We need a driverless flat carrier for the press shop customers. They move dies, frames and machine parts of up to 3,000 kg between stands, and today that ties up a crane and two people. The vehicle has to creep under a load on its stands, lift it, carry it and set it down. The stands hold the load's underside 720 mm above the floor and their legs are 2.1 m apart inside; I want at least 50 mm of air under the load going in and 50 mm over the stands coming out. Loads are 1.5 to 2.7 m long and 2.3 to 2.5 m wide, so they bridge the stands, and they sit centrally. It must drive lengthwise and sideways and turn on the spot within 4 m.

Laden speed is 0.5 m/s, with ramps up to 5%. It has to stop within 0.5 m, on the ramp too, and stay there if power fails. People walk in the same aisles, so it must watch all round and meet ISO 3691-4; somebody will also step on anything that sticks out low down (reckon 150 kg). Control electronics to IP44. It works an eight-hour shift, then charges at the floor stations customers already have: 48 V, 100 A, two contacts 76 mm apart that rise to 90 mm above the floor. A dead one must be easy to tow out of the aisle. The service crane lifts 2 t.

We'll build 60 a year and I'd like parts and labour under €55,000 each. We're a steel fabrication shop with a mill big enough for a welded frame. No single special tool over €3,000, please, and remember the tumbler takes nothing longer than 300 mm, so every bigger edge is deburred by hand.

## Design

**1. What the loads come to**

I first estimated 1.5 t empty, but the parts add up to nearer 1.65 t, so 4.65 t laden. A 5% ramp pulls with 4,650 × 9.81 × 0.05 = 2.3 kN, and rolling resistance at 2% adds 0.9 kN. The lift carries 29.4 kN of payload and 4.4 kN of deck. A proof test at 1.1 times the payload makes that 36.8 kN.

With the stands at 720 mm, I put the deck at 650 mm lowered and 800 mm raised.

**2. Castors carry, two sprung wheels drive**

- Two fixed driven wheels amidships would turn on the spot but could not go sideways.
- Four roller wheels could, but all four need motors and each bears a quarter of 4.65 t on narrow rollers.
- Four steered drives also work, at twice the motors and drives. The price aim speaks against them.

So four bought twin-wheel castors stand at the corners, 2,540 × 1,320 mm apart, and two steered drive wheels sit diagonally opposite inside them, pressed down by springs. Each castor bears about 9.2 kN laden. If the frame rocks onto two of them, each sees 18.4 kN against a rating of 17.7 kN. Any uneven floor can do that under a die, so before release they must give way to castors rated for 2.5 t, as the proof load brings (48.6 − 5.6) kN / 2 = 21.5 kN once both drive wheels droop fully and press with only 2.8 kN each. These must not raise the body, whose charging contacts have only 17 mm to spare, nor swing wider, as the scanner arms are 4 mm away, nor turn harder than the present ones.

**3. Keeping the drive wheels gripping**

Four springs a unit give 4 × 0.83 = 3.3 kN. With the unit's own weight, each 250 mm tyre presses with about 4.5 kN. At a friction of 0.7 it slides at 4.5 × 0.7 × 0.125 m = 390 N m.

- Traction: climbing laden takes 3.2 kN / 2 × 0.125 m = 200 N m a wheel. The 2.5 kW motor and 50:1 wheel reducer give 370.
- Brake: 320 N m at the wheel is 2.56 kN, so one brake alone holds the 2.3 kN of the ramp.
- Steering: with all friction at the tyre's edge, scrubbing takes 0.7 × 4.5 kN × 40 mm = 126 N m. The 750 W gearmotor, through a 30-tooth pinion on a 155-tooth slewing ring, gives 760.
- Travel: the ramp's foot and crest take 23 mm. The suspension has 30 down and 25 up.
- Guides: four 40 mm hardened shafts run in ball bushes. At peak traction each bends with 3.2 kN × 330 mm / 4 = 264 N m, or 43 MPa beside its tapped hole.

**4. Lifting 3 t from a low body**

Only 114 mm lies between the body's top and the lowered deck's ribs. A scissor there would start with its 1.5 m arms at less than 5° and need a push of hundreds of kilonewtons. Sunk into the frame, it would take the battery's place.

Four 25 kN screw jacks do it instead, in pairs, with one 1 kW motor at each end. Two motors give 2 × 3.18 × 5 × 0.95 = 30 N m at the worms. At 1 mm a turn and 30% efficiency that lifts 57 kN. The screws lock themselves. If the deck rests on two diagonal jacks, each takes 18.4 kN.

The jacks stand only 130 mm lengthwise from the castors' axes, so the payload hardly bends the long beams. Four 40 mm columns take the side forces. Braking at 1.1 m/s² puts about 1 kN on each.

**5. Deck and frame from tube**

The deck is 3,000 × 1,500 mm: a 6 mm plate on 100 × 50 × 4 tube. Its two long ribs run over the jacks. With the proof load on the middle 1.5 m, one bare rib carries 16.2 kN × (2.28/4 − 1.5/8) m = 6.2 kN m, or 244 MPa at its vent hole, in S355. The plate and side rails relieve it.

The frame is 200 × 100 × 6 tube. A closed section resists twist when the floor lifts one corner, and stock tube needs no tooling.

**6. Seeing all round**

Two laser scanners on diagonally opposite corners cost half as much as four. Each must look past the round castor pods, so it stands 290 mm out from the pod's axis and sees 272°. This makes the scanners the widest points: 1,838 mm over their shelves. Each shelf sits on a steel arm from the frame, clear of the covers, sized for a 1.5 kN footstep.

A foot would land on the scanner before the shelf, and its plastic hood isn't made to be stood on. So a 12 mm steel roof stands 5 mm over it, on a post of the same arm, in the scanner's blind angle. A step on the roof's tip bends it with 1.5 kN × 92 mm = 138 N m. If only the 25 mm strip over the post took that, it would see 230 MPa, in S355, and sink less than 1 mm. The roof reaches no farther than the shelf, so the arm sees 60 MPa under either.

Four stop buttons, one on each side and end, and both scanners report to a safety controller. The gap under the deck stays open, so the lift runs only while both scanner fields are clear.

**7. Power and cables**

The floor stations fix the system at 48 V. Rolling takes about 0.6 kW and controls 0.1 kW, so a shift needs 5.6 kWh. A 200 Ah battery holds 9.6 kWh. Its charging contacts sit 73 mm above the floor.

Drives and controls sit on trays in four sealed side bays. Six cables run to each steered fork. They lie loose in a round pan and wind on a drum like a clock spring, so ±120° of steering never twists them.

A spring-return key releases the brakes for towing. A service inlet takes a charger or rescue pack.

**Making, at 60 a year**

- Frame and deck: sawn S355 tube and laser-cut plate, MIG welded. Bush seats are bored, and deck pads faced, only after welding, so weld distortion does not reach the guides.
- Steered forks: laser-cut plate, welded, then milled for ring and gearbox in one set-up.
- Covers: 2 mm sheet, laser-cut, folded and rolled. Every curve bends one way only, so there are no press tools. Pod lids are spun.
- Small plates are tumbled. On sheets over 300 mm, the edges that people touch get a 0.3 mm break by hand while still flat.
- Columns, sleeves and wheel rims are turned; pinions are hobbed and hardened.
- Lamp seats, hoods and cable guides: PA12 printed from powder, which needs no mould.
- Bought: castors, motors, reducers, slewing rings, jacks, scanners, battery and electrics.

**Assembly and service**

1. Weld, bore and paint the frame; fit bushes and castors.
2. Lower the finished drive units into their wells; add stop washers and springs.
3. Bolt in the two lift lines.
4. Raise the battery in its cradle from below; four screws hold it.
5. Fit end covers, scanners and their roofs, centre panels, trays and cables, then lids, hatches and doors.
6. Set feet and columns in place, lower the deck onto them, and only then tighten the feet, which float 2 mm. Proof-test.

Covers come off with the deck on and raised.

**Check against the brief**

- Payload 3,000 kg: not met yet. The castors carry it by calculation while all four bear, but rocking on two passes their rating by at least 4%; castors for 2.5 t that fit still have to be found. Proof test to come. The long ribs alone would sag about 11 mm, to be measured.
- 50 mm of air: met, 70 mm going in and 80 mm, less the deck's sag, coming out.
- 2.1 m between legs: the vehicle fits with 131 mm a side. The scanner fields for driving are narrowed there, or the legs would stop the vehicle; to be tested. Someone beside a stand could then reach under the sinking deck unseen, so the lift has fields of its own, which leave out only the legs; to be tested. Whatever the legs hide must be guarded too: before release it has to be worked out, on the customers' stands, which parts of the gap that is and what shuts them off.
- Load sizes: the deck takes the full length. The widest loads stand out 500 mm a side, so the scanner fields are set wider for them; to be tested.
- Sideways travel: met by ±120° of steering.
- Turning within 4 m: the space is met, 3.52 m for the vehicle and 3.68 m with the largest load. Swinging all castors at once takes an estimated four fifths of the tyres' grip and rolling a further tenth, so turning laden isn't shown: it needs the castor maker's swivel torque before release, then a test.
- 0.5 m/s and 5%: met by calculation on a dry floor. 3,000 rpm / 50 gives 0.79 m/s, and the ramp takes 200 of 370 N m.
- Stop within 0.5 m: braking takes 0.11 m on the level and about 0.2 m down the ramp. That leaves 0.3 m, or 0.6 s, for reaction, which is to be tested.
- Holding without power: met by calculation on a dry floor, by either brake; to be tested.
- Shift and charging: met on paper, with 5.6 of 9.6 kWh used and contacts 76 mm apart, 17 mm below the stations' 90 mm; consumption to be tested.
- IP44: designed for the four bays, to be tested. Wheel wells and the backs of the buttons are open to the floor; the contacts there still need covers to IP44.
- Watching all round: not met yet at the stands, whose legs hide part of the scanner fields. Elsewhere, on paper, the two fields close round the vehicle; to be tested.
- ISO 3691-4: to be assessed.
- 150 kg footstep: met by calculation. A steel roof keeps the foot off each scanner and leaves the scan plane open. Shelf and roof are to be tested.
- Towing: not met yet. The key works only through the safety controller, and with a flat battery the brakes also need a rescue pack on the inlet. If the controller is dead they stay shut, so they must get a release that works without it, and the steering a way to be turned straight by hand; to be tested.
- 2 t crane: met by estimate, with 1.65 t on four M20 lifting points and 0.35 t left for a spreader that keeps the slings off the deck; to be weighed.
- €55,000: not costed. Two drives instead of four, two scanners, stock tube and no moulds serve it.
- No special tool over €3,000: no moulds or press tools are needed; jigs and the lids' spinning former are not costed.

Still open: but for their roofs, the scanners stand unguarded at the corners. The wheel brackets clear the floor by only 17 mm, so debris matters. The customers must be asked what knocks and debris their aisles bring; that decides on bumpers, and on sweepers before the wheels.

Trade-offs I accept: changing a whole drive unit means taking the deck off, and changing the battery means craning the vehicle onto stands.

The model doesn't have the changes needed before release yet: it still shows the present castors, and lacks the guarding of what the stands' legs hide, the contacts' covers and the means for towing without the controller.

design.py (build123d, millimetres) builds the pieces and their assembly, and ends with product, the parts list, where each made piece names the folder of its shop programs. Its other words: bodies: what moves as one, the first standing still; joins: how the copies of a body hold; joints: a tree, each at 0 in the pose drawn; stops: copies that meet at the end of a range; couples: gears, screws, belts and cables; rolls: how it runs on the floor; springs: their two ends; cables: drawn only; order: each copy with the way it comes from, and how far; show: about six seconds of the product at work; along: threaded on before the wire is fixed; carries: the load of its use; yearly: how many are made in a year; spec: the ratings, loads, sizes and flows of such a product; drives: what moves each axis; tools: tool points with their payload. Part 1 of 5:

FILE: design.py
"""Flatbed AGV for 3 t: a lifting deck over a welded frame, two sprung steer-drive units and four castors."""

import math

from build123d import *


# Deck
DECK_LENGTH, DECK_WIDTH, DECK_TOP, DECK_SHEET = 3000, 1500, 650, 6
DECK_LEDGE = 5  # the plate stands this far over its rails
DECK_CORNER, DECK_CHAMFER = 3, 0.5  # the plate's rim is bevelled above and below
RIB_WIDTH, RIB_DEPTH, RIB_WALL = 50, 100, 4  # EN 10219 tube
VENT = 5  # lets the air out of a tube that is welded shut
CROSS_RIB_X = (255, 760)  # besides those over the guide columns
SHORT_RIB_X = (255, 1140)
GUSSET_SHEET, GUSSET_FOOT, GUSSET_HEAD, GUSSET_DROP, GUSSET_NOSE, GUSSET_PAIR = 12, 122, 10, 4, 15, 70
PAD_SIZE, PAD_SHEET, FOOT_SHEET, FOOT_BOLTS, FOOT_HOLE = 110, 12, 10, (80, 80), 14  # a foot floats 2 each way until it is tightened
SOCKET_D, SOCKET_BORE, SOCKET_LENGTH, CROSS_BOLT_DROP = 60, 40.2, 45, 24
RIB_BOTTOM = DECK_TOP - DECK_SHEET - RIB_DEPTH
RAIL_X, RAIL_Y = DECK_LENGTH / 2 - DECK_LEDGE, DECK_WIDTH / 2 - DECK_LEDGE
PAD_BOTTOM = RIB_BOTTOM - PAD_SHEET
SOCKET_TOP = PAD_BOTTOM - FOOT_SHEET

# Covers
SKIN = 2
BEND = 2 * SKIN  # outside radius of a fold
EDGE_BREAK = 0.3  # on the cut edges that a hand meets, brushed on the flat blank
BODY_X, BODY_Y, BODY_BOTTOM, FRAME_TOP = 1375, 800, 80, 428
POD_X, POD_Y, POD_R, POD_TOP = 1270, 660, 200, 468
BLEND_ANGLE = 28  # a pod leaves the sides and the end at this angle
BLEND_FLAT = 3  # a flat between two rolled curves
FLANGE = 32
FLANGE_SCREW_Y, FLANGE_SCREW_Z = 782, (150, 360)
BONDED_SEAL = (6.7, 8.25, 11, 1)  # M6: inside of lip and ring, outside, thickness
FORMER_WIDTH, FORMER_SHEET, FORMER_Z = 30, 6, 190  # the lower one lies above the castors' swing
COVE, COVE_TRIM = 25, 8  # the blend from the top onto a pod, and the degrees that it stops short of the skin
FORMER_SCREWS = [(1005, -783), (1358, -200)]
COVER_SEAM, COVER_LIFT = 2, 125  # the two covers of an end meet in its middle; each is lifted this far and drawn off along the diagonal
STRAP_SIZE, STRAP_SHEET, STRAP_X, STRAP_SCREW_Y = (24, 130), 4, 1358, (20, 50)
LID_HEIGHT, LID_EDGE = 17, 14
DOOR_FROM, DOOR_TO, DOOR_PROUD, DOOR_LIP, DOOR_EDGE = 128, 966, 10, 38, 12
DOOR_PIN_X, DOOR_PIN_Y, DOOR_PIN_SLOT, DOOR_PLAY, DOOR_SWING = 300, 783, (16, 10.6), 2, 6  # a door hangs on two screw heads and swings in
PANEL_GAP, PANEL_TAPE = 2, (24, 3)  # foam on its flanges takes up a centre panel's play between the ribs
SEAL_WIDTH, SEAL_HEIGHT = 12, 14  # a shut door squeezes it to 11
STRIP_HEIGHT, STRIP_SHEET = 40, 1.5
PULL_SIZE, PULL_CUTOUT, PULL_CORNER, PULL_Z = (110, 36), (100, 22), 4, 103
PULL_FLOOR, PULL_SCREW_X = 4, 35
PLATE_SIZE, PLATE_CORNER, PLATE_RIM, PLATE_THICK, PLATE_FLOOR, PLATE_Z = (216, 90), 22, 8, 6, 3, 229
PLATE_WINDOW, PLATE_WINDOW_CORNER, PLATE_SCREWS, KEY_NOTCH = (176, 46), 8, (176, 60), 4
START_X, SMALL_BUTTON_X, STOP_X = -70, (-24, 12), 64
BUTTON_HOLE, SMALL_BUTTON_HOLE = 22.3, 16.2  # IEC 60947-5-1 panel holes
COLLAR_D, COLLAR_HEIGHT, COLLAR_FLOOR = 52, 12, 1
END_STOP_Z, STOP_PLATE, STOP_PLATE_HOLE, STOP_SCREW_X = 385, (84, 60), 48, 34  # a stop button in the middle of each end
SERVICE_Z, ISOLATOR_X, RELEASE_X, INLET_X = 350, -68, 2, 66  # isolator, brake release key and service inlet on the far side
ISOLATOR, ISOLATOR_HOLE, ISOLATOR_SCREWS, ISOLATOR_STUD_X = (70, 55), 53, (56, 56), 18
RELEASE_TURN, RELEASE_BLOCK_X = 45, 10  # the key springs back from this angle; one contact block for each channel
INLET, INLET_HOLE, INLET_SCREWS = (62, 42), 44, (48, 48)
LAMP_Z, LAMP_D, LAMP_HEIGHT, BOSS_FOOT, BOSS_HEIGHT = 390, 54, 38, 86, 18
SADDLE_D, SADDLE_HEIGHT = 36, 4
SHELF_Z, SHELF_SHEET, SHELF_TIP, SHELF_TIP_WIDTH, SHELF_SPREAD = 88, 15, 334, 64, 38
SHELF_GAP, SHELF_SLOT = 2, (236, 28)  # the shelf stands clear of the cover, on an arm of the frame, and is slotted round that arm's web
SHELF_BOLT_R, SHELF_COUNTERBORE, SHELF_DOWEL_R, DOWEL = (263, 283), (15, 8.5), (248, 298), (8, 20)
SHELF_DOWEL_SLOT = (9, 8.05)  # along the arm and across it: the outer dowel floats 0.5 each way, and only sets the shelf's heading
SCANNER_ROOF, SCANNER_ROOF_Z, SCANNER_ROOF_BOLT_R = (206, 96, 12), 188, (217, 233)  # back edge, width and thickness; its underside is 5 over the scanner
SCANNER_R = 290  # it stands 5 outside the pods both ways and sees 272 degrees, so that the two fields close round the vehicle
SCANNER_WIDTH, SCANNER_DEPTH, SCANNER_BASE, SCANNER_HEIGHT = 84, 70, 36, 78
SCANNER_SCREWS, LEVEL_SCREWS, LEVEL_GAP = (36, 56), [(25, 0), (-25, 20), (-25, -20)], 2  # three set screws level the scan plane
SCANNER_CABLE_HOLE, SCANNER_CABLE_Z, SCANNER_CABLE_ANGLE, SCANNER_PLUG = 20.2, 133, 9, (14.5, 40, 30, 25)  # M12 plugs: across, long, aside, up
LID_POST_Y = 70
TOP_GAP, POD_GAP, TOP_LIFT = 1, 3, 85  # a top cover is lifted over the pods and drawn off its end
TOP_HOLE, PIN_WAY = 11, 17  # the top sheets float 2.4 each way under thick washers, and round the doors' screws
HATCH_SCREW_X, HATCH_SCREW_Y, END_SCREW_X = (340, 520, 930), 571, 20  # tapped in the welded beams; the last to each side of an end beam's middle
BAY_X, DOOR_WIDTH = (DOOR_FROM + DOOR_TO) / 2, DOOR_TO - DOOR_FROM
DOOR_TOP = FRAME_TOP + 2 * SKIN
DOOR_EDGE_SPAN = (BODY_BOTTOM + BEND + 3, FRAME_TOP - 10)  # room to lift a door off its screw heads
GUARD_R = POD_R + STRIP_SHEET
POD_ARC = 90 + 2 * BLEND_ANGLE

# Frame
BEAM_WIDTH, BEAM_DEPTH, BEAM_WALL = 100, 200, 6  # EN 10219 tube
BEAM_Y, END_BEAM_HALF, CROSS_X, WEB_X, WEB_SHEET = 590, 760, 430, 1030, 12
CAP_SHEET = 10
SIDE_RIB_SHEET, SIDE_RIB_X, SIDE_RIB_Y = 6, (124, 964), 797
RIB_WINDOW, RIB_WINDOW_CORNER, RIB_WINDOW_AT = (90, 120), 25, (715, 165)
BAY_SHEET, ROOF_SCREW_X, ROOF_SCREW_Y, ROOF_LAP = 6, (-380, 0, 380), 735, 1.5
BULKHEAD_TOP, MOUTH_SHEET, MOUTH_SIZE, MOUTH_Z, MOUTH_CORNER = 245, 4, (804, 278), 275, 4
HANGER_ROD, HANGER_WIDTH, HANGER_DEPTH, HANGER_BEND = 10, 60, 40, 15
CROSS_HANGER_Y, MAIN_HANGER_X, END_HANGER_AT = (150, 430), (-790, -600, -200, 200, 870, 1000), (470, 275)
WEB_HANGER_Y, WEB_HANGER_Z = (-470, -330, -190), 265  # for a lift motor's cables
CLIMB_HANGER_AT, LANE_HANGER_Y, LANE_HANGER_Z = (515, 260), (0, 300), 383  # for a drive unit's cables; the lane's are measured from its axis
CASTOR_PAD = (180, 140, 15)
# The scanner's arm is 25 x 32 at its least: a step of 1.5 kN on the tip of shelf or roof gives 60 MPa there. Sizes from the pod's axis, along the diagonal
PAD_EAR, ARM_SHEET, ARM_ROOT, ARM_KNEE, ARM_FILLET = [(100, 100), (162, 41)], 25, (115, 158), (185, 192), 8  # the ear's reach and width at root and tip
ARM_THROAT, ARM_NOSE, ARM_FOOT, ARM_TIP = [(150, 152), (172, 122), (182, 100)], (226, 118), (262, 62), (306, 74)  # 4 clear of a swinging castor
ARM_POST = [(242, 134), (242, SCANNER_ROOF_Z), (208, SCANNER_ROOF_Z), (208, 133)]  # between skin and scanner, in its blind angle
ARM_NOTCH = (31, 72)  # its way through the skin
EYE_BOSS, EYE_THREAD, EYE_DEPTH, EYE_SEAT, ACCESS_HOLE = (50, 155), 20, 34, 42, 22
LIFT_SHELF_TOP, LIFT_SHELF_SHEET = 320, 15
WELL_D, WELL_HALF, WELL_TOP, WELL_SHEET = 520, 280, 294, 12
CRADLE_SHEET, CRADLE_WIDTH, CRADLE_HALF, CRADLE_BOTTOM, CRADLE_LEG = 4, 544, 545, 95, 60
CRADLE_POST, CRADLE_POST_X, CRADLE_THREAD = (30, 200), 245, 26
WELD_GAP, LEAD_IN = 0.3, 0.8
BEAM_BOTTOM, BEAM_Z = FRAME_TOP - BEAM_DEPTH, FRAME_TOP - BEAM_DEPTH / 2
BEAM_IN, BEAM_OUT = BEAM_Y - BEAM_WIDTH / 2, BEAM_Y + BEAM_WIDTH / 2
END_BEAM_IN = POD_X - BEAM_WIDTH / 2
END_COVER_X = SIDE_RIB_X[1] + SIDE_RIB_SHEET
BAY_HALF, BAY_FLOOR_Z = (SIDE_RIB_X[1] - SIDE_RIB_X[0] - SIDE_RIB_SHEET) / 2, BODY_BOTTOM + SKIN + DOOR_PLAY
HATCH_X, EYE_Y = CROSS_X, END_BEAM_HALF + CAP_SHEET + EYE_BOSS[0] / 2
LID_SEAT = POD_TOP + LID_HEIGHT - SKIN  # a lid's underside
PULL_DEPTH = BODY_Y + DOOR_PROUD + STRIP_SHEET - SIDE_RIB_Y

# Castors
# Laden, each bears 9.2 kN and scrubs on a radius of 11: swinging all four for a turn on the spot takes 5.7 kN m times the
# friction, against 7.0 times the friction that the drive tyres grip with, and 5.0 kN m that the motors give.
# Empty, each keeps 1.8 kN: that holds the vehicle down with 4 kN m, against the 2.3 of a sideways stop with sliding tyres.
CASTOR_D, CASTOR_TREAD, CASTOR_GAP, CASTOR_TRAIL, CASTOR_HEADING = 160, 50, 7, 90, -128
CASTOR_PLATE, CASTOR_BOLTS, CASTOR_AXLE, CASTOR_LEG = (175, 140, 12), (140, 105), 25, 10
CASTOR_HEIGHT = BEAM_BOTTOM - CASTOR_PAD[2]

# Steer-drive unit; sizes from the floor under its steering axis
WELL_FROM = CROSS_X + BEAM_WIDTH / 2
DRIVE_X, DRIVE_Y = (WELL_FROM + WEB_X) / 2, -220
TYRE_D, TYRE_WIDTH, RIM_D, HUB_D, HUB_FLANGE_Y, RIM_WIDTH, WHEEL_BOLT_PCD = 250, 80, 210, 170, 28, 74, 190
RIM_PRESS, RIM_KNURL, RIM_SHOULDER, RIM_RECESS = 0.09, 0.3, (218, 6), (205, 5.5)  # a straight knurl raises the seat to 0.4 over the tyre's bore
BRACKET_Y, BRACKET_SHEET, BRACKET_HALF, BRACKET_NOTCH = 58, 20, 108, (110, 48)
MOTOR_PILOT, MOTOR_PCD, SPINDLE_PCD = 110, 145, 170  # IEC flange of a 130 mm servo motor
FORK_GUSSET, FORK_GUSSET_X, FORK_GUSSET_SHEET = (45, 80), 95, 10
SWIVEL_Z, SWIVEL_SHEET, SWIVEL_SIZE, SWIVEL_NOSE = 274, 15, (250, 270), (255, 110)
FACING, OUTER_SEAT, INNER_SEAT = 1, 300, 234  # both seats of the slewing ring are milled flat
JIG_HOLE, SWIVEL_JIG, CARRIER_JIG = 6.6, (72, 108), (150, 150)  # the mill holds the plates by these
RING_Z, RING_TOP, RING_D, RING_SPLIT, RING_BORE, RING_LIP = 296, 331, 296, 230, 160, 4
OUTER_PCD, INNER_PCD, OUTER_PILOT, INNER_PILOT = 270, 200, 240, 170
MODULE, RING_TEETH, PINION_TEETH, FACE_WIDTH, BACKLASH = 2, 155, 30, 25, 0.15
PINION_Z, PINION_WIDTH, PINION_BORE, PINION_KEY = 293, 29, 25, (8, 7, 4, 3.5)  # DIN 6885: width, height, depth in shaft and hub
KEYWAY_WIDTH, KEYWAY_CORNER = 8.07, 0.5  # 8 D10 in the pinion, so that it still slides over the h9 key once it is hardened
STEER_PILOT, STEER_PCD, STEER_SKEW = 70, 100, 198  # the pinion passes the pilot; the motor lies beside the traction motor, clear of a wheel change
STEER_RANGE, STOP_R, SWITCH_ANGLE, STOP_ANGLE = 120, 238, 125, 131  # the switches trip at 122 degrees, the posts meet at 126
POST_D, POST_LENGTH, POST_SEAT = 20, 45, 12
HOOD_GAP, HOOD_WALL, HOOD_EAR, HOOD_SCREW_Y = 2, 2.5, (13, 4), 44
GUIDE_FLOOR, GUIDE_Z, GUIDE_WALL, GUIDE_EAR, GUIDE_SCREW_X = (124, 104), 254, 4, (24, 6), 102
JAW, JAW_Z, JAW_SCREW_X, JAW_SQUEEZE = (10, 20), 304, 51, 0.5
FORK_CABLES = [(13 * k - 32.5, d) for k, d in enumerate((10, 10, 10, 9, 7, 10))]  # x and diameter: U, V, W, wheel feedback, steering encoder and power
# The six cables take the steering as a clock spring does. In two upright bands of three they lie loose in a pan on the carrier, 1.7 turns
# and 1.4 m from a drum on the fork to the pan's mouth. At the stops that is 1.4 or 2.1 turns, with no twist and no bend under 8 diameters.
DRUM_D, DRUM_WALL, DRUM_Z, DRUM_ARC, DRUM_POST, DRUM_TIE = 156, 4, (350, 391), 92, 20, 150  # two shells; the cables are tied to one, at that angle
PAN_R, PAN_BORE, PAN_LEDGE, PAN_POST, PAN_DEPTH, PAN_EAR = 219, 162, 3, 12, 35, (236, 20, 30)  # an ear's radius, width and angle
PAN_EXIT, PAN_MOUTH, PAN_LINER, PAN_LID = 45, 31, 1, 2  # the cables leave along the tangent at the first angle, through a gap of the second
BAND_OUT, BAND_PITCH, BAND_SLACK, BAND_TURNS = 200, 10.5, 4.5, 2  # the inner band's radius at the mouth; the outer one's distance, and what it bellies out
EXIT_CLAMP_Y, EXIT_CLAMP, EXIT_FOOT = 140, (16, 4), (12, 4)  # along the tangent; length and wall; width and thickness
CARRIER_SIZE, CARRIER_SHEET, CARRIER_WAIST, SHAFT_SEAT, SHAFT_SEAT_D = (530, 530), 15, 75, 2, 43
SHAFT_AT, SPRING_AT, SHAFT_D = (228, 210), (158, 245), 40
DROOP, BUMP = 30, 25  # the foot and the crest of a 5% ramp take 23
SHAFT_SLEEVE_D, SHAFT_SLEEVE_LENGTH = 75, 180
SHAFT_BUSH_D, SHAFT_BUSH_LENGTH, SHAFT_BUSH_SUNK = 60, 80, 1  # LM40UU in an H7 seat; 2.1 kN under the brake and 2.5 in a skid, of 4 kN static
STOP_WASHER, PINION_WASHER, SHAFT_THREAD = (72, 6), (36, 3), {16: 30, 12: 24}
SPRING_WIRE, SPRING_D, SPRING_COILS, SPRING_FREE, SPRING_FITTED = 7, 64, 9.5, 210, 150  # 0.83 kN each: a tyre presses with 4.5 kN, 2.8 at full droop
SPRING_BOLT = (260, 49)  # length and thread
SEAT_FLANGE, SEAT_SPIGOT, SEAT_SPIGOT_D = 5, 10, SPRING_D - 2 * SPRING_WIRE - 1
HUB_RATIO, STEER_RATIO = 50, 70
AXLE_Z, RING_FOOT, CARRIER_Z = TYRE_D / 2, SWIVEL_Z + SWIVEL_SHEET - FACING, RING_TOP - FACING
CARRIER_TOP = CARRIER_Z + CARRIER_SHEET
PAN_Z = CARRIER_TOP + PAN_POST
PAN_FLOOR = PAN_Z + SKIN
PINION_X = MODULE * (RING_TEETH + PINION_TEETH) / 2
SHAFT_SLEEVE_TOP = CARRIER_Z - DROOP
SHAFT_END = SHAFT_SLEEVE_TOP - SHAFT_SLEEVE_LENGTH - BUMP
SHAFT_LENGTH = CARRIER_Z + SHAFT_SEAT - SHAFT_END

# Lift
JACK_X, JACK_Y, SPIRAL_D = 1140, 400, 110
STROKE, JACK_PITCH, JACK_RATIO, BEVEL_RATIO = 150, 6, 6, 5
SWITCH_OVERRUN, OVERRUN = 6, 10  # past each end of the stroke a switch trips, then a collar stops the screw
JACK_HEIGHT, JACK_FOOT, JACK_TUBE, WORM_OFFSET, WORM_HALF = 82, 14, (50, 216), 45, 96
JACK_BOLTS, JACK_STOP, JACK_FLAG = [(x, y) for x in (-72, 44) for y in (-52, 52)], (34, 24), (40, 12)
JACK_SWITCH_R, JACK_HOLE, LIFT_MOTOR_WINDOW, BEVEL_BOLTS = 43, 92, (86, 124), (72, 148)
LINE_D, LINE_KEY, KEY_LENGTH, LINE_KEY_LENGTH = 20, (6, 6, 3.5, 2.8), 25, 20  # DIN 6885
COUPLING_D, COUPLING_LENGTH, COUPLING_WEB = 40, 66, 16  # size 19: the shafts end at the spider, 25 into each hub
COLUMN_Y, COLUMN_D, COLUMN_BOTTOM, COLUMN_LEAD_IN, COLUMN_PIN_HOLE = 330, 40, 74, 2, 12.1
COLUMN_SLEEVE_D, COLUMN_SLEEVE_BORE, COLUMN_SLEEVE_OVER, COLUMN_SEAT, COLUMN_BUSH_D, COLUMN_BUSH_LENGTH = 60, 42, 6, 142, 44, 40
COLUMN_RELIEF, COLUMN_SHOULDER = 46, 4  # below the bushes the column passes a sleeve that is welded in 2.5 off its place
RUNNING_PLAY, BUSH_PRESS = 0.08, 0.05  # d7 shafts; s6 bushes in H7 seats
WORM_X, WORM_Z = JACK_X - WORM_OFFSET, JACK_HEIGHT / 2
CROSS_SHAFT_LENGTH = JACK_Y - 2 * WORM_HALF - 2 * COUPLING_WEB
COLUMN_LENGTH, COLUMN_SLEEVE_LENGTH = SOCKET_TOP - COLUMN_BOTTOM, BEAM_DEPTH + 2 * COLUMN_SLEEVE_OVER
JACK_COLLAR = SOCKET_TOP - SOCKET_LENGTH - LIFT_SHELF_TOP - 10
FLAG_TOP = -STROKE - OVERRUN - JACK_STOP[1]
JACK_SWITCH_Z = (FLAG_TOP + STROKE + SWITCH_OVERRUN, FLAG_TOP - JACK_FLAG[1] - SWITCH_OVERRUN)

# Servo motors: flange, length, shaft
TRACTION_MOTOR, STEER_MOTOR, LIFT_MOTOR = (130, 158, 22), (80, 135, 16), (80, 175, 16)
STEER_REDUCER, STEER_ELBOW = (90, 177), (135, 56)  # flange and length; how far the motor lies below the flange and from the axis
PLUG_SPREAD, PLUG_HEIGHT, PLUG_ALONG = 15, 18, 0.6
TERMINAL_BOX, TERMINAL_X, TERMINAL_TOP = (108, 44, 60, 82), (-39, -13, 13, 39), 92  # on the traction motor: feedback socket and three glands

# Electrics
SWITCH_REACH, SWITCH_LENGTH = 21, 45  # each face is set 2 from its flag or post
BATTERY, BATTERY_BOLTS, BATTERY_PLUG_X, BATTERY_PLUG_Z = (480, 760, 260), (400, 800), 195, (44, 66)
CHARGER_Y, CHARGER_HOLE, CHARGER, CHARGER_BOLTS = 445, 24, (200, 56, 22), 170
ANTENNA_AT, ANTENNA_D, ANTENNA_HOLE, ANTENNA_BOLTS = (-75, 130), 64, 16, 44  # on the far front pod's lid, outside the deck
SOUNDER_AT = (-110, -478)
TRAY_HALF, TRAY_BOTTOM, TRAY_TOP, TRAY_LEG, TRAY_POST = 400, 247, 412, 16, 15
TRAY_SCREW_X, TRAY_SCREW_Z = 385, (262, 396)
GROMMET_HOLE, GROMMET_Z, UNIT_Z, UNIT_EAR, UNIT_PLUG = 40, 150, 250, 12, 10
BACK_ROW, MIDDLE_ROW, FRONT_ROW, OUTER_ROW = 18, 45, 68, 88  # how far a unit's plugs stand from the tray
BOARD_SIZE, BOARD_HOLES, BOARD_AT, BOARD_POST, BOARD_THICK = (100, 90), (90, 80), (345, 330), 8, 1.6
TRAY_Y = BEAM_OUT + TRAY_POST + SKIN
# Bought units: width, height, depth, and their plugs (x, row)
UNITS = {
    "Terminal block": (130, 90, 82, [(x, row) for x in range(-50, 51, 25) for row in (BACK_ROW, MIDDLE_ROW, FRONT_ROW)]),
    "Brake relay": (22.5, 100, 100, [(0, BACK_ROW), (0, OUTER_ROW)]),
    "Traction drive": (150, 160, 82, [*[(x, row) for x in (0, 50, -50) for row in (MIDDLE_ROW, FRONT_ROW)], (-50, BACK_ROW), (-25, BACK_ROW), (25, BACK_ROW), (-25, FRONT_ROW)]),
    "Servo drive": (110, 140, 82, [(35, MIDDLE_ROW), (35, FRONT_ROW), (-40, BACK_ROW), (-15, BACK_ROW), (10, BACK_ROW), (-35, FRONT_ROW), (0, FRONT_ROW)]),
    "Main fuse": (60, 50, 60, [(15, MIDDLE_ROW), (-15, BACK_ROW), (-15, MIDDLE_ROW)]),
    "Inlet fuse": (24, 80, 82, [(0, FRONT_ROW), (0, MIDDLE_ROW)]),
    "Busbar": (60, 70, 60, [(15, MIDDLE_ROW), (-15, BACK_ROW), (-15, MIDDLE_ROW)]),
    "Converter fuse": (24, 80, 60, [(0, MIDDLE_ROW), (0, BACK_ROW)]),
    "Contactor": (70, 85, 70, [(x, row) for row in (MIDDLE_ROW, BACK_ROW) for x in (20, -20)]),
    "Distribution block": (130, 110, 100, [(45, MIDDLE_ROW), (45, FRONT_ROW), (15, FRONT_ROW), (-15, FRONT_ROW), (-45, MIDDLE_ROW), (-45, FRONT_ROW), (-20, BACK_ROW), (30, OUTER_ROW)]),
    "Converter": (100, 150, 60, [(5, BACK_ROW), (-30, MIDDLE_ROW), (30, BACK_ROW)]),
    "Fused distributor": (80, 100, 82, [(x, row) for x in (-27, 0, 27) for row in (BACK_ROW, MIDDLE_ROW, FRONT_ROW)]),
    "Navigation computer": (170, 140, 82, [*[(x, BACK_ROW) for x in range(-60, 61, 30)], (-60, FRONT_ROW)]),
    "Safety controller": (200, 110, 100, [*[(x, row) for x in range(-78, 79, 52) for row in (BACK_ROW, MIDDLE_ROW, FRONT_ROW)], (52, FRONT_ROW), (-52, MIDDLE_ROW)]),
    "Ethernet switch": (90, 120, 82, [(0, MIDDLE_ROW), (0, FRONT_ROW), (-30, FRONT_ROW), (-30, BACK_ROW), (30, BACK_ROW)]),
    "Inertial sensor": (50, 50, 30, [(0, BACK_ROW)]),
    "Sounder": (60, 60, 45, [(0, BACK_ROW)]),
}
# What each tray carries (unit, x), and the x of the grommets in the bulkhead below it
TRAYS = {
    "Drive tray": ([("Brake relay", -356), ("Terminal block", -255), ("Traction drive", -85), ("Servo drive", 80), ("Servo drive", 220)], (-305, -255, -85, -35, 115, 255, 345)),
    "Power tray": (
        [("Main fuse", 337), ("Inlet fuse", 267), ("Busbar", 197), ("Converter fuse", 127), ("Contactor", 52), ("Contactor", -46), ("Distribution block", -174), ("Converter", -317)],
        (352, 72, -219, -347),
    ),
    "Control tray": ([("Navigation computer", 270), ("Safety controller", 50), ("Fused distributor", -118), ("Ethernet switch", -231), ("Inertial sensor", -330)], (330, 76, 24, -28, -118)),
}
# Plugs on an I/O board: four limit switches, two lamps, supply and bus, and the limit inputs of two drives
BOARD_PLUGS = [*[(x, -30) for x in range(-27, 28, 18)], (9, 30), (27, 30), (-25, 30), (-18, -38), (18, -38)]

# Screws: head diameter, head height, key, clearance hole, pitch
METRIC = {3: (5.5, 3, 2.5, 3.4, 0.5), 4: (7, 4, 3, 4.5, 0.7), 5: (8.5, 5, 4, 5.5, 0.8), 6: (10, 6, 5, 6.6, 1), 8: (13, 8, 6, 9, 1.25), 10: (16, 10, 8, 11, 1.5), 12: (18, 12, 10, 13.5, 1.75), 16: (24, 16, 14, 18.5, 2), 20: (30, 20, 17, 22, 2.5)}
CLEAR = {d: row[3] for d, row in METRIC.items()}
WASHER_M6, WASHER_M16 = (6.4, 12, 1.6), (17, 30, 3)  # ISO 7089: bore, outside, thickness
THICK_WASHER_M6, LARGE_WASHER_M10 = (6.4, 17, 3), (10.5, 30, 2.5)  # DIN 7349; ISO 7093
CLINCH_HOLE, BOLT_HOLE = {3: 4.2, 4: 5.4, 6: 8.7}, 12.5  # for clinch standoffs and nuts; close clearance for M12
CUT = Mode.SUBTRACT
ALONG_Y = Plane((0, 0, 0), x_dir=(1, 0, 0), z_dir=(0, 1, 0))  # its second axis points down


# Patterns and features


def polar(r, angle):
    return r * math.cos(math.radians(angle)), r * math.sin(math.radians(angle))


def bolt_circle(d, count):
    return [polar(d / 2, 360 * (k + 0.5) / count) for k in range(count)]


def corners(x, y):
    return [(x, y), (-x, y), (-x, -y), (x, -y)]


def rectangle(size):
    return corners(size[0] / 2, size[1] / 2)


def shifted(points, x, y):
    return [(u + x, v + y) for u, v in points]


def both(half):
    return -half, half


def block(x, y, z, mode=Mode.ADD):
    """A box between two x, two y and two z."""
    with Locations((sum(x) / 2, sum(y) / 2, sum(z) / 2)):
        Box(abs(x[1] - x[0]), abs(y[1] - y[0]), abs(z[1] - z[0]), mode=mode)


def rounds(d, span, at=((0, 0),), on=Plane.XY, mode=Mode.ADD):
    """Cylinders square to a plane, between two heights above it."""
    with Locations(*[on.location * Pos(u, v, sum(span) / 2) for u, v in at]):
        Cylinder(d / 2, abs(span[1] - span[0]), mode=mode)


def holes(d, span, at=((0, 0),), on=Plane.XY):
    rounds(d, span, at, on, CUT)


def blind_thread(d, depth, on):
    """A tapped hole down from a plane, with its tap drill four pitches deeper."""
    core, floor = round(d - METRIC[d][4], 1), depth + 4 * METRIC[d][4]
    with BuildSketch(Plane(on.origin, x_dir=on.x_dir, z_dir=-on.y_dir)) as section:
        Polygon((0, 0), (0, -floor - 0.3 * core), (core / 2, -floor), (core / 2, -depth), (d / 2, -depth), (d / 2, 0), align=None)
    revolve(section.sketch, Axis(on.origin, on.z_dir), mode=CUT)


def slab(size, corner, span, at=(0, 0), mode=Mode.ADD):
    """A rectangle with round corners, between two z."""
    with BuildSketch(Plane.XY.offset(span[0])) as outline:
        with Locations(at):
            RectangleRounded(*size, corner)
    extrude(outline.sketch, span[1] - span[0], mode=mode)


def turned(*points, mode=Mode.ADD):
    """A section of (radius, z) points, revolved about z."""
    with BuildSketch(Plane.XZ) as section:
        Polygon(*points, align=None)
    revolve(section.sketch, Axis.Z, mode=mode)


def sleeve(outer, bore, low, high, edge=LEAD_IN):
    """A turned ring with its four edges chamfered."""
    a, b = bore / 2, outer / 2
    turned((a + edge, low), (b - edge, low), (b, low + edge), (b, high - edge), (b - edge, high), (a + edge, high), (a, high - edge), (a, low + edge))


def rod(d, low, high, edge=1):
    turned((0, low), (d / 2 - edge, low), (d / 2, low + edge), (d / 2, high - edge), (d / 2 - edge, high), (0, high))


def hexagon(across, span, mode=Mode.ADD, turn=0):
    with BuildSketch(Plane.XY.offset(span[0])) as outline:
        RegularPolygon(across / 2, 6, major_radius=False, rotation=turn)
    extrude(outline.sketch, span[1] - span[0], mode=mode)


def tube(width, depth, wall, length):
    """Cold-formed rectangular tube along x."""
    with BuildSketch(Plane.YZ) as section:
        RectangleRounded(width, depth, 2 * wall)
        RectangleRounded(width - 2 * wall, depth - 2 * wall, wall, mode=CUT)
    extrude(section.sketch, length / 2, both=True)


def trace(start, heading, steps, left=0):
    """The edges beside a path. A step is a length, or (radius, degrees to the left)."""
    at, edges = Vector(*start), []
    way = lambda angle: Vector(*polar(1, angle))
    for step in steps:
        if isinstance(step, tuple):
            radius = math.copysign(*step)
            centre = at + way(heading + 90) * radius
            edges.append(Edge.make_three_point_arc(*[centre + way(heading + step[1] * f + 90) * (left - radius) for f in (0, 0.5, 1)]))
            heading += step[1]
            at = centre - way(heading + 90) * radius
        else:
            side = way(heading + 90) * left
            edges.append(Edge.make_line(at + side, at + side + way(heading) * step))
            at += way(heading) * step
    return edges


def band(start, heading, steps, near, far):
    """The face between two distances to the left of a path: the section of a bent sheet."""
    one, other = trace(start, heading, steps, near), trace(start, heading, steps, far)
    return Face(Wire([*one, *other, Edge.make_line(one[0] @ 0, other[0] @ 0), Edge.make_line(one[-1] @ 1, other[-1] @ 1)]))


def bent(section, span, on=Plane.XY):
    extrude(on.offset(span[0]).location * section, span[1] - span[0], dir=on.z_dir)


def break_edges(sheet, over=0):
    """Chamfers both sides of a sheet's cut faces, which are those as wide as it is thick, where they are over a length."""
    across = lambda edge: math.isclose(edge.length, sheet, abs_tol=0.001)
    cuts = [face for face in faces() if any(map(across, face.edges())) and face.area > over * sheet]
    chamfer([edge for face in cuts for edge in face.edges() if not across(edge)], EDGE_BREAK)


def channel(width, leg, sheet, y=0):
    """Section of a U with its back on y and its legs up."""
    r = 2 * sheet
    return band((-width / 2, y + leg), -90, [leg - r, (r, 90), width - 2 * r, (r, 90), leg - r], 0, sheet)


def gear(teeth, phase=0):
    """Outline of an involute spur gear with a pressure angle of 20 degrees."""
    pitch = MODULE * teeth / 2
    base, root, tip = pitch * math.cos(math.radians(20)), pitch - 1.25 * MODULE, pitch + MODULE
    roll = lambda r: math.tan(math.acos(min(base / r, 1))) - math.acos(min(base / r, 1))
    half = lambda r: math.degrees((math.pi * MODULE / 2 - BACKLASH) / (2 * pitch) + roll(pitch) - roll(r))
    flank, edges = (max(base, root), pitch, tip), []
    for k in range(teeth):
        mid = 360 * (k + phase) / teeth
        up, down = [polar(r, mid - half(r)) for r in flank], [polar(r, mid + half(r)) for r in flank[::-1]]
        edges += [Edge.make_three_point_arc(*up), Edge.make_line(up[-1], down[0]), Edge.make_three_point_arc(*down)]
        gap = [polar(root, mid + half(root)), polar(root, mid + 360 / teeth - half(root))]
        gap = [down[-1], *gap, polar(base, mid + 360 / teeth - half(root))] if base > root else gap
        edges += [Edge.make_line(p, q) for p, q in zip(gap, gap[1:])]
    return Face(Wire(edges))


def key_shape(on, width, height, length=KEY_LENGTH, mode=Mode.ADD):
    """A round-ended key, or its seat, standing on a plane along that plane's x."""
    with BuildSketch(on) as outline:
        SlotOverall(length, width)
    extrude(outline.sketch, height, mode=mode)


def blend(bulge):
    """Radius of the hollow curve that leads a flat onto a pod, and how far before the pod's centre it starts."""
    cos, sin = polar(1, BLEND_ANGLE)
    radii = (bulge - BLEND_FLAT * sin) / (1 - cos)
    return radii - POD_R, radii * sin + BLEND_FLAT * cos


SIDE_BLEND, SIDE_RUN = blend(POD_Y + POD_R - BODY_Y)
END_BLEND, END_RUN = blend(POD_X + POD_R - BODY_X)
SIDE_FLAT, END_FLAT = POD_X - SIDE_RUN - END_COVER_X - BEND, 2 * (POD_Y - END_RUN)
SKIN_START = (END_COVER_X + BEND, -BODY_Y)
CORNER_PATH = [SIDE_FLAT, (SIDE_BLEND, -BLEND_ANGLE), BLEND_FLAT, (POD_R, POD_ARC), BLEND_FLAT, (END_BLEND, -BLEND_ANGLE)]
SKIN_PATH = [*CORNER_PATH, END_FLAT, *CORNER_PATH[::-1]]
HALF_END, RETURN = (END_FLAT - COVER_SEAM) / 2, [(BEND, 90), FLANGE - BEND]
END_COVER_PATH = ((END_COVER_X, FLANGE - BODY_Y), -90, [*RETURN[::-1], *CORNER_PATH, HALF_END])
SCANNER_COVER_PATH = ((BODY_X, COVER_SEAM / 2), 90, [HALF_END, *CORNER_PATH[::-1], *RETURN])
SIDE_STRIP_PATH = (SKIN_START, 0, CORNER_PATH[:2])
END_STRIP_PATH = (tuple(trace(SKIN_START, 0, CORNER_PATH)[-1] @ 0), 90 + BLEND_ANGLE, [CORNER_PATH[-1], HALF_END])
PODS = [(POD_X, -POD_Y), (POD_X, POD_Y)]


def circle_path(r, start, angle, centre=(0, 0)):
    return shifted([polar(r, start)], *centre)[0], start + 90, [(r, angle)]


def pod_path(centre, start, angle):
    return circle_path(POD_R, start, angle, centre)


def radial(centre, angle):
    """The upright plane through a pod's axis that faces outward at that angle; its second axis is z."""
    return Plane((*centre, 0), x_dir=(*polar(1, angle + 90), 0), z_dir=(*polar(1, angle), 0))


# Deck


def deck_rail(half):
    """An edge tube, mitred at both ends, its outer face at -y."""
    with BuildPart() as rail:
        tube(RIB_WIDTH, RIB_DEPTH, RIB_WALL, 2 * half)
        for side in both(1):
            split(bisect_by=Plane((side * half, -RIB_WIDTH / 2, 0), z_dir=(-side, -1, 0)))
        holes(VENT, (-RIB_DEPTH / 2, 0))
    return rail.part


def deck_rib(length):
    with BuildPart() as rib:
        tube(RIB_WIDTH, RIB_DEPTH, RIB_WALL, length)
        holes(VENT, (-RIB_DEPTH / 2, 0))
    return rib.part


def make_deck_plate():
    with BuildPart() as plate:
        slab((DECK_LENGTH, DECK_WIDTH), DECK_CORNER, (0, DECK_SHEET))
        chamfer(plate.edges().filter_by(Plane.XY), DECK_CHAMFER)
    return plate.part


def make_deck_side_rail():
    return deck_rail(RAIL_X)


def make_deck_end_rail():
    return deck_rail(RAIL_Y)


def make_deck_long_rib():
    return deck_rib(2 * (RAIL_X - RIB_WIDTH))


def make_deck_cross_rib():
    return deck_rib(2 * JACK_Y - RIB_WIDTH)


def make_deck_short_rib():
    return deck_rib(RAIL_Y - JACK_Y - 1.5 * RIB_WIDTH)


def make_deck_gusset():
    with BuildPart() as gusset:
        with BuildSketch() as outline:
            Polygon((0, -GUSSET_DROP), (GUSSET_FOOT, -GUSSET_DROP), (GUSSET_HEAD, RIB_DEPTH), (0, RIB_DEPTH), align=None)
            fillet(outline.vertices().sort_by(Axis.X)[-1], GUSSET_NOSE)
        extrude(amount=GUSSET_SHEET)
    return gusset.part


def make_deck_pad():
    """All eight are faced in one plane and tapped once the deck is welded, so that the columns stand square to it."""
    with BuildPart() as pad:
        slab((PAD_SIZE, PAD_SIZE), 10, (0, PAD_SHEET))
        holes(10, (0, PAD_SHEET), rectangle(FOOT_BOLTS))
    return pad.part


def make_deck_foot():
    """Carries a socket, and is faced square to it. It is screwed to the deck once its column stands in the bushes, or its jack in the socket, so no spacing has to match."""
    with BuildPart() as foot:
        slab((PAD_SIZE, PAD_SIZE), 10, (0, FOOT_SHEET))
        holes(FOOT_HOLE, (0, FOOT_SHEET), rectangle(FOOT_BOLTS))
    return foot.part


def make_deck_socket():
    """Takes a guide column's end or a jack's head."""
    with BuildPart() as socket:
        sleeve(SOCKET_D, SOCKET_BORE, -SOCKET_LENGTH, 0)
        holes(BOLT_HOLE, both(SOCKET_D), [(0, -CROSS_BOLT_DROP)], Plane.YZ)
    return socket.part


# Frame

TRAY_POSTS = [(bay + x, z - BEAM_Z) for bay in both(BAY_X) for x in both(TRAY_SCREW_X) for z in TRAY_SCREW_Z]
CASTOR_ACCESS = [(x, BEAM_Y - POD_Y + CASTOR_BOLTS[1] / 2) for x in both(POD_X - CASTOR_BOLTS[0] / 2)]  # the way to a castor's inner bolt
END_BEAM_VENTS = [(x, 0) for x in both(POD_Y)]
CRADLE_POSTS = corners(CRADLE_POST_X, BEAM_IN - CRADLE_POST[0] / 2)
CHARGER_SCREWS = [(x, CHARGER_Y) for x in both(CHARGER_BOLTS / 2)]
PULL_SCREWS = [(x, PULL_Z) for x in both(PULL_SCREW_X)]
ROOF_NUTS = [(x, -DOOR_PIN_Y) for x in both(DOOR_PIN_X)] + [(x, -ROOF_SCREW_Y) for x in ROOF_SCREW_X]
MAIN_BEAM_SCREWS = [(x, BEAM_Y - HATCH_SCREW_Y) for far in HATCH_SCREW_X for x in both(far)]
END_BEAM_SCREWS = [*[(0, y) for y in both(END_SCREW_X)], *[(pod + x, 0) for pod in both(POD_Y) for x in both(LID_POST_Y)]]


def make_main_beam():
    with BuildPart() as beam:
        tube(BEAM_WIDTH, BEAM_DEPTH, BEAM_WALL, 2 * END_BEAM_IN)
        holes(6, (0, BEAM_WIDTH), TRAY_POSTS, Plane.XZ)
        holes(6, (0, BEAM_DEPTH), MAIN_BEAM_SCREWS)
        holes(ACCESS_HOLE, both(BEAM_DEPTH), CASTOR_ACCESS)
    return beam.part


def make_end_beam():
    with BuildPart() as beam:
        tube(BEAM_WIDTH, BEAM_DEPTH, BEAM_WALL, 2 * END_BEAM_HALF)
        holes(COLUMN_SLEEVE_D + WELD_GAP, both(BEAM_DEPTH), [(x, 0) for x in both(COLUMN_Y)])
        holes(6, (0, BEAM_DEPTH), END_BEAM_SCREWS)
        holes(VENT, (0, BEAM_DEPTH), END_BEAM_VENTS)
    return beam.part


def make_beam_cap():
    with BuildPart() as cap:
        slab((BEAM_WIDTH - BEAM_WALL, BEAM_DEPTH - BEAM_WALL), 1.5 * BEAM_WALL, (0, CAP_SHEET))
    return cap.part


def make_cross_member():
    with BuildPart() as beam:
        tube(BEAM_WIDTH, BEAM_DEPTH, BEAM_WALL, 2 * BEAM_IN)
        holes(VENT, (0, BEAM_DEPTH))
    return beam.part


def make_shelf_web():
    """Carries well plate and lift shelf. It is a flat plate so that the drive wheel stands far out."""
    with BuildPart() as web:
        block(both(BEAM_IN), (BEAM_BOTTOM, FRAME_TOP), (0, WEB_SHEET))
        break_edges(WEB_SHEET)
    return web.part


def make_castor_pad():
    with BuildPart() as pad:
        slab(CASTOR_PAD[:2], 10, (0, CASTOR_PAD[2]))
        holes(CLEAR[12], (0, CASTOR_PAD[2]), rectangle(CASTOR_BOLTS))
    return pad.part


def make_scanner_pad():
    """A castor pad with a tapered ear for the scanner's arm."""
    edge = [(reach, width / 2) for reach, width in PAD_EAR]
    with BuildPart() as pad:
        with BuildSketch():
            RectangleRounded(*CASTOR_PAD[:2], 10)
            Polygon((0, 0), *[(x, -y) for x, y in edge], *edge[::-1], rotation=45, align=None)
        extrude(amount=CASTOR_PAD[2])
        holes(CLEAR[12], (0, CASTOR_PAD[2]), rectangle(CASTOR_BOLTS))
    return pad.part


def make_scanner_arm():
    """Reaches from the frame round the castor and out through the skin, with a post over the shelf for the roof. x runs from the pod's axis along the diagonal, y is up.
    The dowel hole beside the post is reamed from below."""
    (inner, outer), heel, nose = ARM_ROOT, ARM_THROAT[-1][0], ARM_NOSE[0]
    throat = [(inner, CASTOR_HEIGHT), (inner, ARM_KNEE[0]), *ARM_THROAT, (heel, ARM_FOOT[1]), ARM_FOOT, ARM_TIP]
    back = [(ARM_TIP[0], SHELF_Z), (nose, SHELF_Z), ARM_NOSE, *ARM_POST, (outer, ARM_KNEE[1]), (outer, CASTOR_HEIGHT)]
    with BuildPart() as arm:
        with BuildSketch() as outline:
            Polygon(*throat, *back, align=None)
            fillet([v for v in outline.vertices() if v.X < ARM_TIP[0] - 1 and v.Y < CASTOR_HEIGHT - 1 and abs(v.Y - SCANNER_ROOF_Z) > 1], ARM_FILLET)
        extrude(amount=ARM_SHEET)
        holes(8, (ARM_FOOT[1], SHELF_Z), [(r, -ARM_SHEET / 2) for r in SHELF_BOLT_R], ALONG_Y)
        holes(DOWEL[0], (ARM_FOOT[1], SHELF_Z), [(r, -ARM_SHEET / 2) for r in SHELF_DOWEL_R], ALONG_Y)
        for r in SCANNER_ROOF_BOLT_R:
            blind_thread(8, 16, Plane((r, SCANNER_ROOF_Z, ARM_SHEET / 2), x_dir=(1, 0, 0), z_dir=(0, 1, 0)))
    return arm.part


def square_post(size, d, depth):
    """Square bar below z = 0, tapped in that end."""
    block(both(size[0] / 2), both(size[0] / 2), (-size[1], 0))
    blind_thread(d, depth, Plane.XY)


def make_eye_boss():
    """Tapped M20 for a DIN 580 eye. It stands outside the deck, so the finished vehicle is craned, lashed and towed by these."""
    with BuildPart() as boss:
        square_post(EYE_BOSS, EYE_THREAD, EYE_DEPTH)
    return boss.part


def make_cradle_post():
    with BuildPart() as post:
        square_post(CRADLE_POST, 12, CRADLE_THREAD)
    return post.part


def make_column_sleeve():
    """One H7 seat, bored from above, takes both bushes in line: the lower on its shoulder, the upper flush."""
    seat, relief, edge, under, end = COLUMN_BUSH_D / 2, COLUMN_RELIEF / 2, LEAD_IN, -COLUMN_SEAT - COLUMN_SHOULDER, -COLUMN_SLEEVE_LENGTH
    with BuildPart() as guide:
        sleeve(COLUMN_SLEEVE_D, COLUMN_SLEEVE_BORE, end, 0)
        turned((0, 0), (seat + edge, 0), (seat, -edge), (seat, -COLUMN_SEAT), (0, -COLUMN_SEAT), mode=CUT)
        turned((0, end), (relief + edge, end), (relief, end + edge), (relief, under), (0, under), mode=CUT)
    return guide.part


def make_shaft_sleeve():
    """Welded in with 2.5 of stock a side, and bored from below, where its mouth stands clear of the beams."""
    with BuildPart() as guide:
        sleeve(SHAFT_SLEEVE_D, SHAFT_BUSH_D, -SHAFT_SLEEVE_LENGTH, 0)
    return guide.part


def make_lift_shelf():
    span, jacks = (0, LIFT_SHELF_SHEET), [(JACK_X, y) for y in both(JACK_Y)]
    with BuildPart() as shelf:
        block((WEB_X + WEB_SHEET, END_BEAM_IN), both(BEAM_IN), span)
        holes(JACK_HOLE, span, jacks)
        holes(12, span, [p for jack in jacks for p in shifted(JACK_BOLTS, *jack)])
        slab(LIFT_MOTOR_WINDOW, 8, span, (WORM_X, 0), CUT)
        holes(8, span, shifted(rectangle(BEVEL_BOLTS), WORM_X, 0))
    return shelf.part


def make_well_plate():
    """Carries a drive unit's guides and springs round the well that it swings in."""
    span = (0, WELL_SHEET)
    with BuildPart() as plate:
        block(both(WEB_X - DRIVE_X), both(WELL_HALF), span)
        break_edges(WELL_SHEET)
        holes(WELL_D, span)
        holes(SHAFT_SLEEVE_D + WELD_GAP, span, corners(*SHAFT_AT))
        holes(CLEAR[12], span, corners(*SPRING_AT))
    return plate.part


def make_side_rib():
    span = (0, SIDE_RIB_SHEET)
    with BuildPart() as rib:
        block((BEAM_OUT, SIDE_RIB_Y), (BAY_FLOOR_Z, FRAME_TOP), span)
        break_edges(SIDE_RIB_SHEET)
        slab(RIB_WINDOW, RIB_WINDOW_CORNER, span, RIB_WINDOW_AT, CUT)
        holes(CLEAR[6], span, [(FLANGE_SCREW_Y, z) for z in FLANGE_SCREW_Z])
    return rib.part


def bay_plate(back):
    block(both(BAY_HALF), (-SIDE_RIB_Y, -back), (0, BAY_SHEET))


def make_bay_floor():
    with BuildPart() as plate:
        bay_plate(BEAM_OUT)
        break_edges(BAY_SHEET)
    return plate.part


def make_bay_roof():
    """It reaches onto the main beam's round corner. A cap nut is welded on behind each hole, so that no screw opens a way into the bay."""
    with BuildPart() as plate:
        bay_plate(BEAM_OUT - ROOF_LAP)
        holes(CLEAR[6], (0, BAY_SHEET), ROOF_NUTS)
    return plate.part


def bulkhead(tray_name):
    """Shuts a side bay below the main beam. Its face is z = 0, y is up."""
    with BuildPart() as wall:
        block(both(BAY_HALF), (BAY_FLOOR_Z + BAY_SHEET, BULKHEAD_TOP), (-SKIN, 0))
        holes(GROMMET_HOLE, (-SKIN, 0), [(x, GROMMET_Z) for x in TRAYS[tray_name][1]])
    return wall.part


def make_drive_bulkhead():
    return bulkhead("Drive tray")


def make_power_bulkhead():
    return bulkhead("Power tray")


def make_control_bulkhead():
    return bulkhead("Control tray")


def make_door_frame():
    """The door's seal bears on its face, z = 0; y is up."""
    span = (-MOUTH_SHEET, 0)
    with BuildPart() as frame:
        block(both(BAY_HALF), (BAY_FLOOR_Z + BAY_SHEET, FRAME_TOP - BAY_SHEET), span)
        slab(MOUTH_SIZE, MOUTH_CORNER, span, (0, MOUTH_Z), CUT)
        holes(CLEAR[6], span, PULL_SCREWS)
    return frame.part

def make_cable_hanger():
    """A loop of round bar, welded on by both ends. The cables are tied to it."""
    half = HANGER_WIDTH / 2
    with BuildPart() as hanger:
        with BuildLine(Plane.XZ) as path:
            FilletPolyline((-half, 0), (-half, HANGER_DEPTH), (half, HANGER_DEPTH), (half, 0), radius=HANGER_BEND)
        with BuildSketch() as section:
            with Locations((-half, 0)):
                Circle(HANGER_ROD / 2)
        sweep(section.sketch, path.line)
    return hanger.part


def make_battery_cradle():
    """With the vehicle craned onto stands, a lift table takes it, battery and all, and four screws come out from below."""
    span = (0, CRADLE_SHEET)
    with BuildPart() as cradle:
        bent(channel(CRADLE_WIDTH, CRADLE_LEG, CRADLE_SHEET), both(CRADLE_HALF), Plane.XZ)
        break_edges(CRADLE_SHEET)
        holes(CLEAR[12], span, CRADLE_POSTS)
        holes(CLEAR[8], span, rectangle(BATTERY_BOLTS))
        holes(CLINCH_HOLE[6], span, CHARGER_SCREWS)
        holes(4, span, shifted(unit_screws("Sounder"), *SOUNDER_AT))
        holes(CHARGER_HOLE, span, [(0, CHARGER_Y)])
    return cradle.part


# Covers

STOP_SCREWS = [(x, 0) for x in both(STOP_SCREW_X)]
STRAP_SCREWS = [(0, y) for far in STRAP_SCREW_Y for y in both(far)]
ANTENNA_SCREWS = [(x, 0) for x in both(ANTENNA_BOLTS / 2)]
LID_SCREWS, LID_EYE = [(0, y) for y in both(LID_POST_Y)], (0, EYE_Y - POD_Y)
PANEL_HALF = SIDE_RIB_X[0] - PANEL_GAP


def corner_cover(path, sign):
    """One rolled sheet from a door to the middle of the end, standing higher round its pod."""
    centre, end = (POD_X, sign * POD_Y), (BODY_X - SKIN, BODY_X)
    bent(band(*path, 0, SKIN), (BODY_BOTTOM, FRAME_TOP))
    bent(band(*pod_path(centre, sign * 45 - POD_ARC / 2, POD_ARC), 0, SKIN), (FRAME_TOP, POD_TOP))
    break_edges(SKIN, POD_TOP - FRAME_TOP + 1)  # the collar is welded to the two short ones
    holes(BUTTON_HOLE, (POD_R - 8, POD_R + 8), [(0, LAMP_Z)], radial(centre, sign * 45))
    holes(CLINCH_HOLE[6], (END_COVER_X, END_COVER_X + SKIN), [(sign * FLANGE_SCREW_Y, z) for z in FLANGE_SCREW_Z], Plane.YZ)
    holes(STOP_PLATE_HOLE, end, [(0, END_STOP_Z)], Plane.YZ)
    holes(CLINCH_HOLE[4], end, [(sign * STOP_SCREW_X, END_STOP_Z)], Plane.YZ)


def make_end_cover():
    with BuildPart() as cover:
        corner_cover(END_COVER_PATH, -1)
    return cover.part


def make_scanner_cover():
    """The other half of an end, notched to go down over the scanner's arm."""
    with BuildPart() as cover:
        corner_cover(SCANNER_COVER_PATH, 1)
        with Locations(radial(PODS[1], 45).location * Pos(0, BODY_BOTTOM, POD_R)):
            Box(ARM_NOTCH[0], 2 * ARM_NOTCH[1], 16, mode=CUT)
        for turn in both(SCANNER_CABLE_ANGLE):
            holes(SCANNER_CABLE_HOLE, (POD_R - 8, POD_R + 8), [(0, SCANNER_CABLE_Z)], radial(PODS[1], 45 + turn))
    return cover.part


def make_cover_strap():
    """Joins the lower formers of an end's two covers, from below"""
    with BuildPart() as strap:
        slab(STRAP_SIZE, 5, (0, STRAP_SHEET))
        holes(CLEAR[6], (0, STRAP_SHEET), STRAP_SCREWS)
    return strap.part


def make_stop_plate():
    """An end's stop button comes out on it, forward, with its contacts and a loop of cable"""
    with BuildPart() as plate:
        slab(STOP_PLATE, 20, (0, SKIN))
        holes(BUTTON_HOLE, (0, SKIN))
        holes(CLEAR[4], (0, SKIN), STOP_SCREWS)
    return plate.part


def make_cover_former():
    """Holds a cover to its curves, at the top and above the castor. Turned over, it fits the scanner cover."""
    with BuildPart() as former:
        bent(band(SKIN_START, 0, [*CORNER_PATH, HALF_END], SKIN, SKIN + FORMER_WIDTH), (0, FORMER_SHEET))
        block((END_COVER_X, END_COVER_X + 12), both(DECK_WIDTH), (0, FORMER_SHEET), CUT)
        break_edges(FORMER_SHEET)
        holes(6, (0, FORMER_SHEET), FORMER_SCREWS + [(STRAP_X, -y) for y in STRAP_SCREW_Y])
    return former.part


def make_pod_collar():
    """Closes a pod's rim behind its cover."""
    with BuildPart() as collar:
        bent(band(*pod_path((0, 0), POD_ARC / 2, 360 - POD_ARC), 0, SKIN), (0, POD_TOP - FRAME_TOP))
    return collar.part


def lid():
    """A shallow spun cap whose rim stands on the pod's; its +y side lies outside the deck. Its crown's underside is z = 0."""
    crown = [POD_R - LID_EDGE, (LID_EDGE, -90), LID_HEIGHT - LID_EDGE]
    revolve(Plane.XZ.location * band((0, SKIN), 0, crown, 0, -SKIN), Axis.Z)
    holes(CLEAR[6], (0, SKIN), LID_SCREWS)
    holes(EYE_SEAT, (0, SKIN), [LID_EYE])


def make_pod_lid():
    with BuildPart() as disc:
        lid()
    return disc.part


def make_antenna_lid():
    """The antenna's ground plane"""
    with BuildPart() as disc:
        lid()
        holes(ANTENNA_HOLE, (0, SKIN), [ANTENNA_AT])
        holes(CLINCH_HOLE[6], (0, SKIN), shifted(ANTENNA_SCREWS, *ANTENNA_AT))
    return disc.part


SIDE_SCREWS = [(bay + x, -ROOF_SCREW_Y) for bay in both(BAY_X) for x in ROOF_SCREW_X]
DOOR_PINS = [(bay + x, -DOOR_PIN_Y) for bay in both(BAY_X) for x in both(DOOR_PIN_X)]
BATTERY_HATCH_SCREWS = corners(HATCH_SCREW_X[0], HATCH_SCREW_Y)
DRIVE_HATCH_SCREWS = [(x, y) for x in HATCH_SCREW_X[1:] for y in both(HATCH_SCREW_Y)] + [(POD_X - END_SCREW_X, 0)]
TOP_SCREWS = [(x, side) for x, y in FORMER_SCREWS for side in both(y)] + [(POD_X + END_SCREW_X, 0)]
JACK_WAY, COLUMN_WAY = SPIRAL_D + 6, COLUMN_SLEEVE_D + 16


def hatch_steps(gap, shoulder, tongue):
    """Where a drive hatch parts from the top cover: on the main beams, on the shelf web, at the jacks and through the columns."""
    start = HATCH_X + TOP_GAP
    return [((start, x + gap), both(y)) for x, y in ((WEB_X + WEB_SHEET / 2, BEAM_Y + gap), (shoulder, JACK_Y + JACK_WAY / 2 + gap), (POD_X, tongue))]


def lift_ways():
    holes(JACK_WAY, (0, SKIN), [(JACK_X, y) for y in both(JACK_Y)])
    holes(COLUMN_WAY, (0, SKIN), [(POD_X, y) for y in both(COLUMN_Y)])


def make_drive_hatch():
    """Five screws free it. It lies clear of doors and coves, and its tongue draws back between the jacks, under the raised deck"""
    with BuildPart() as hatch:
        for x, y in hatch_steps(0, JACK_X - 30, JACK_Y - SPIRAL_D / 2 - 2):
            block(x, y, (0, SKIN))
        lift_ways()
        break_edges(SKIN)
        holes(TOP_HOLE, (0, SKIN), DRIVE_HATCH_SCREWS)
    return hatch.part


def make_top_cover():
    """Open toward the hatch, so that it comes off past jacks and columns, and takes its coves with it"""
    span, edge, start = (0, SKIN), trace(SKIN_START, 0, SKIN_PATH), END_COVER_X + TOP_GAP
    back = [edge[-1] @ 1, (start, BODY_Y), (start, -BODY_Y), SKIN_START]
    with BuildPart() as cover:
        bent(Face(Wire([*edge, *[Edge.make_line(p, q) for p, q in zip(back, back[1:])]])), span)
        holes(2 * (POD_R + POD_GAP), span, PODS)
        for centre, angle in zip(PODS, both(45)):  # the horns beside a pod end blunt
            holes(90, span, shifted([polar(POD_R, angle + turn) for turn in both(POD_ARC / 2)], *centre))
        for x, y in hatch_steps(TOP_GAP, JACK_X, COLUMN_Y + COLUMN_D / 2 + 3):
            block(x, y, span, CUT)
        lift_ways()
        break_edges(SKIN)
        holes(TOP_HOLE, span, TOP_SCREWS)
    return cover.part


def make_battery_hatch():
    with BuildPart() as hatch:
        slab((2 * HATCH_X, 2 * BEAM_Y), 2, (0, SKIN))
        break_edges(SKIN)
        holes(TOP_HOLE, (0, SKIN), BATTERY_HATCH_SCREWS)
    return hatch.part


def make_side_cover():
    """Lies over the bays of one side, under the doors' lips."""
    with BuildPart() as cover:
        block(both(END_COVER_X), (-BODY_Y, -BEAM_Y - TOP_GAP), (0, SKIN))
        break_edges(SKIN)
        holes(TOP_HOLE, (0, SKIN), SIDE_SCREWS)
        holes(PIN_WAY, (0, SKIN), DOOR_PINS)
    return cover.part
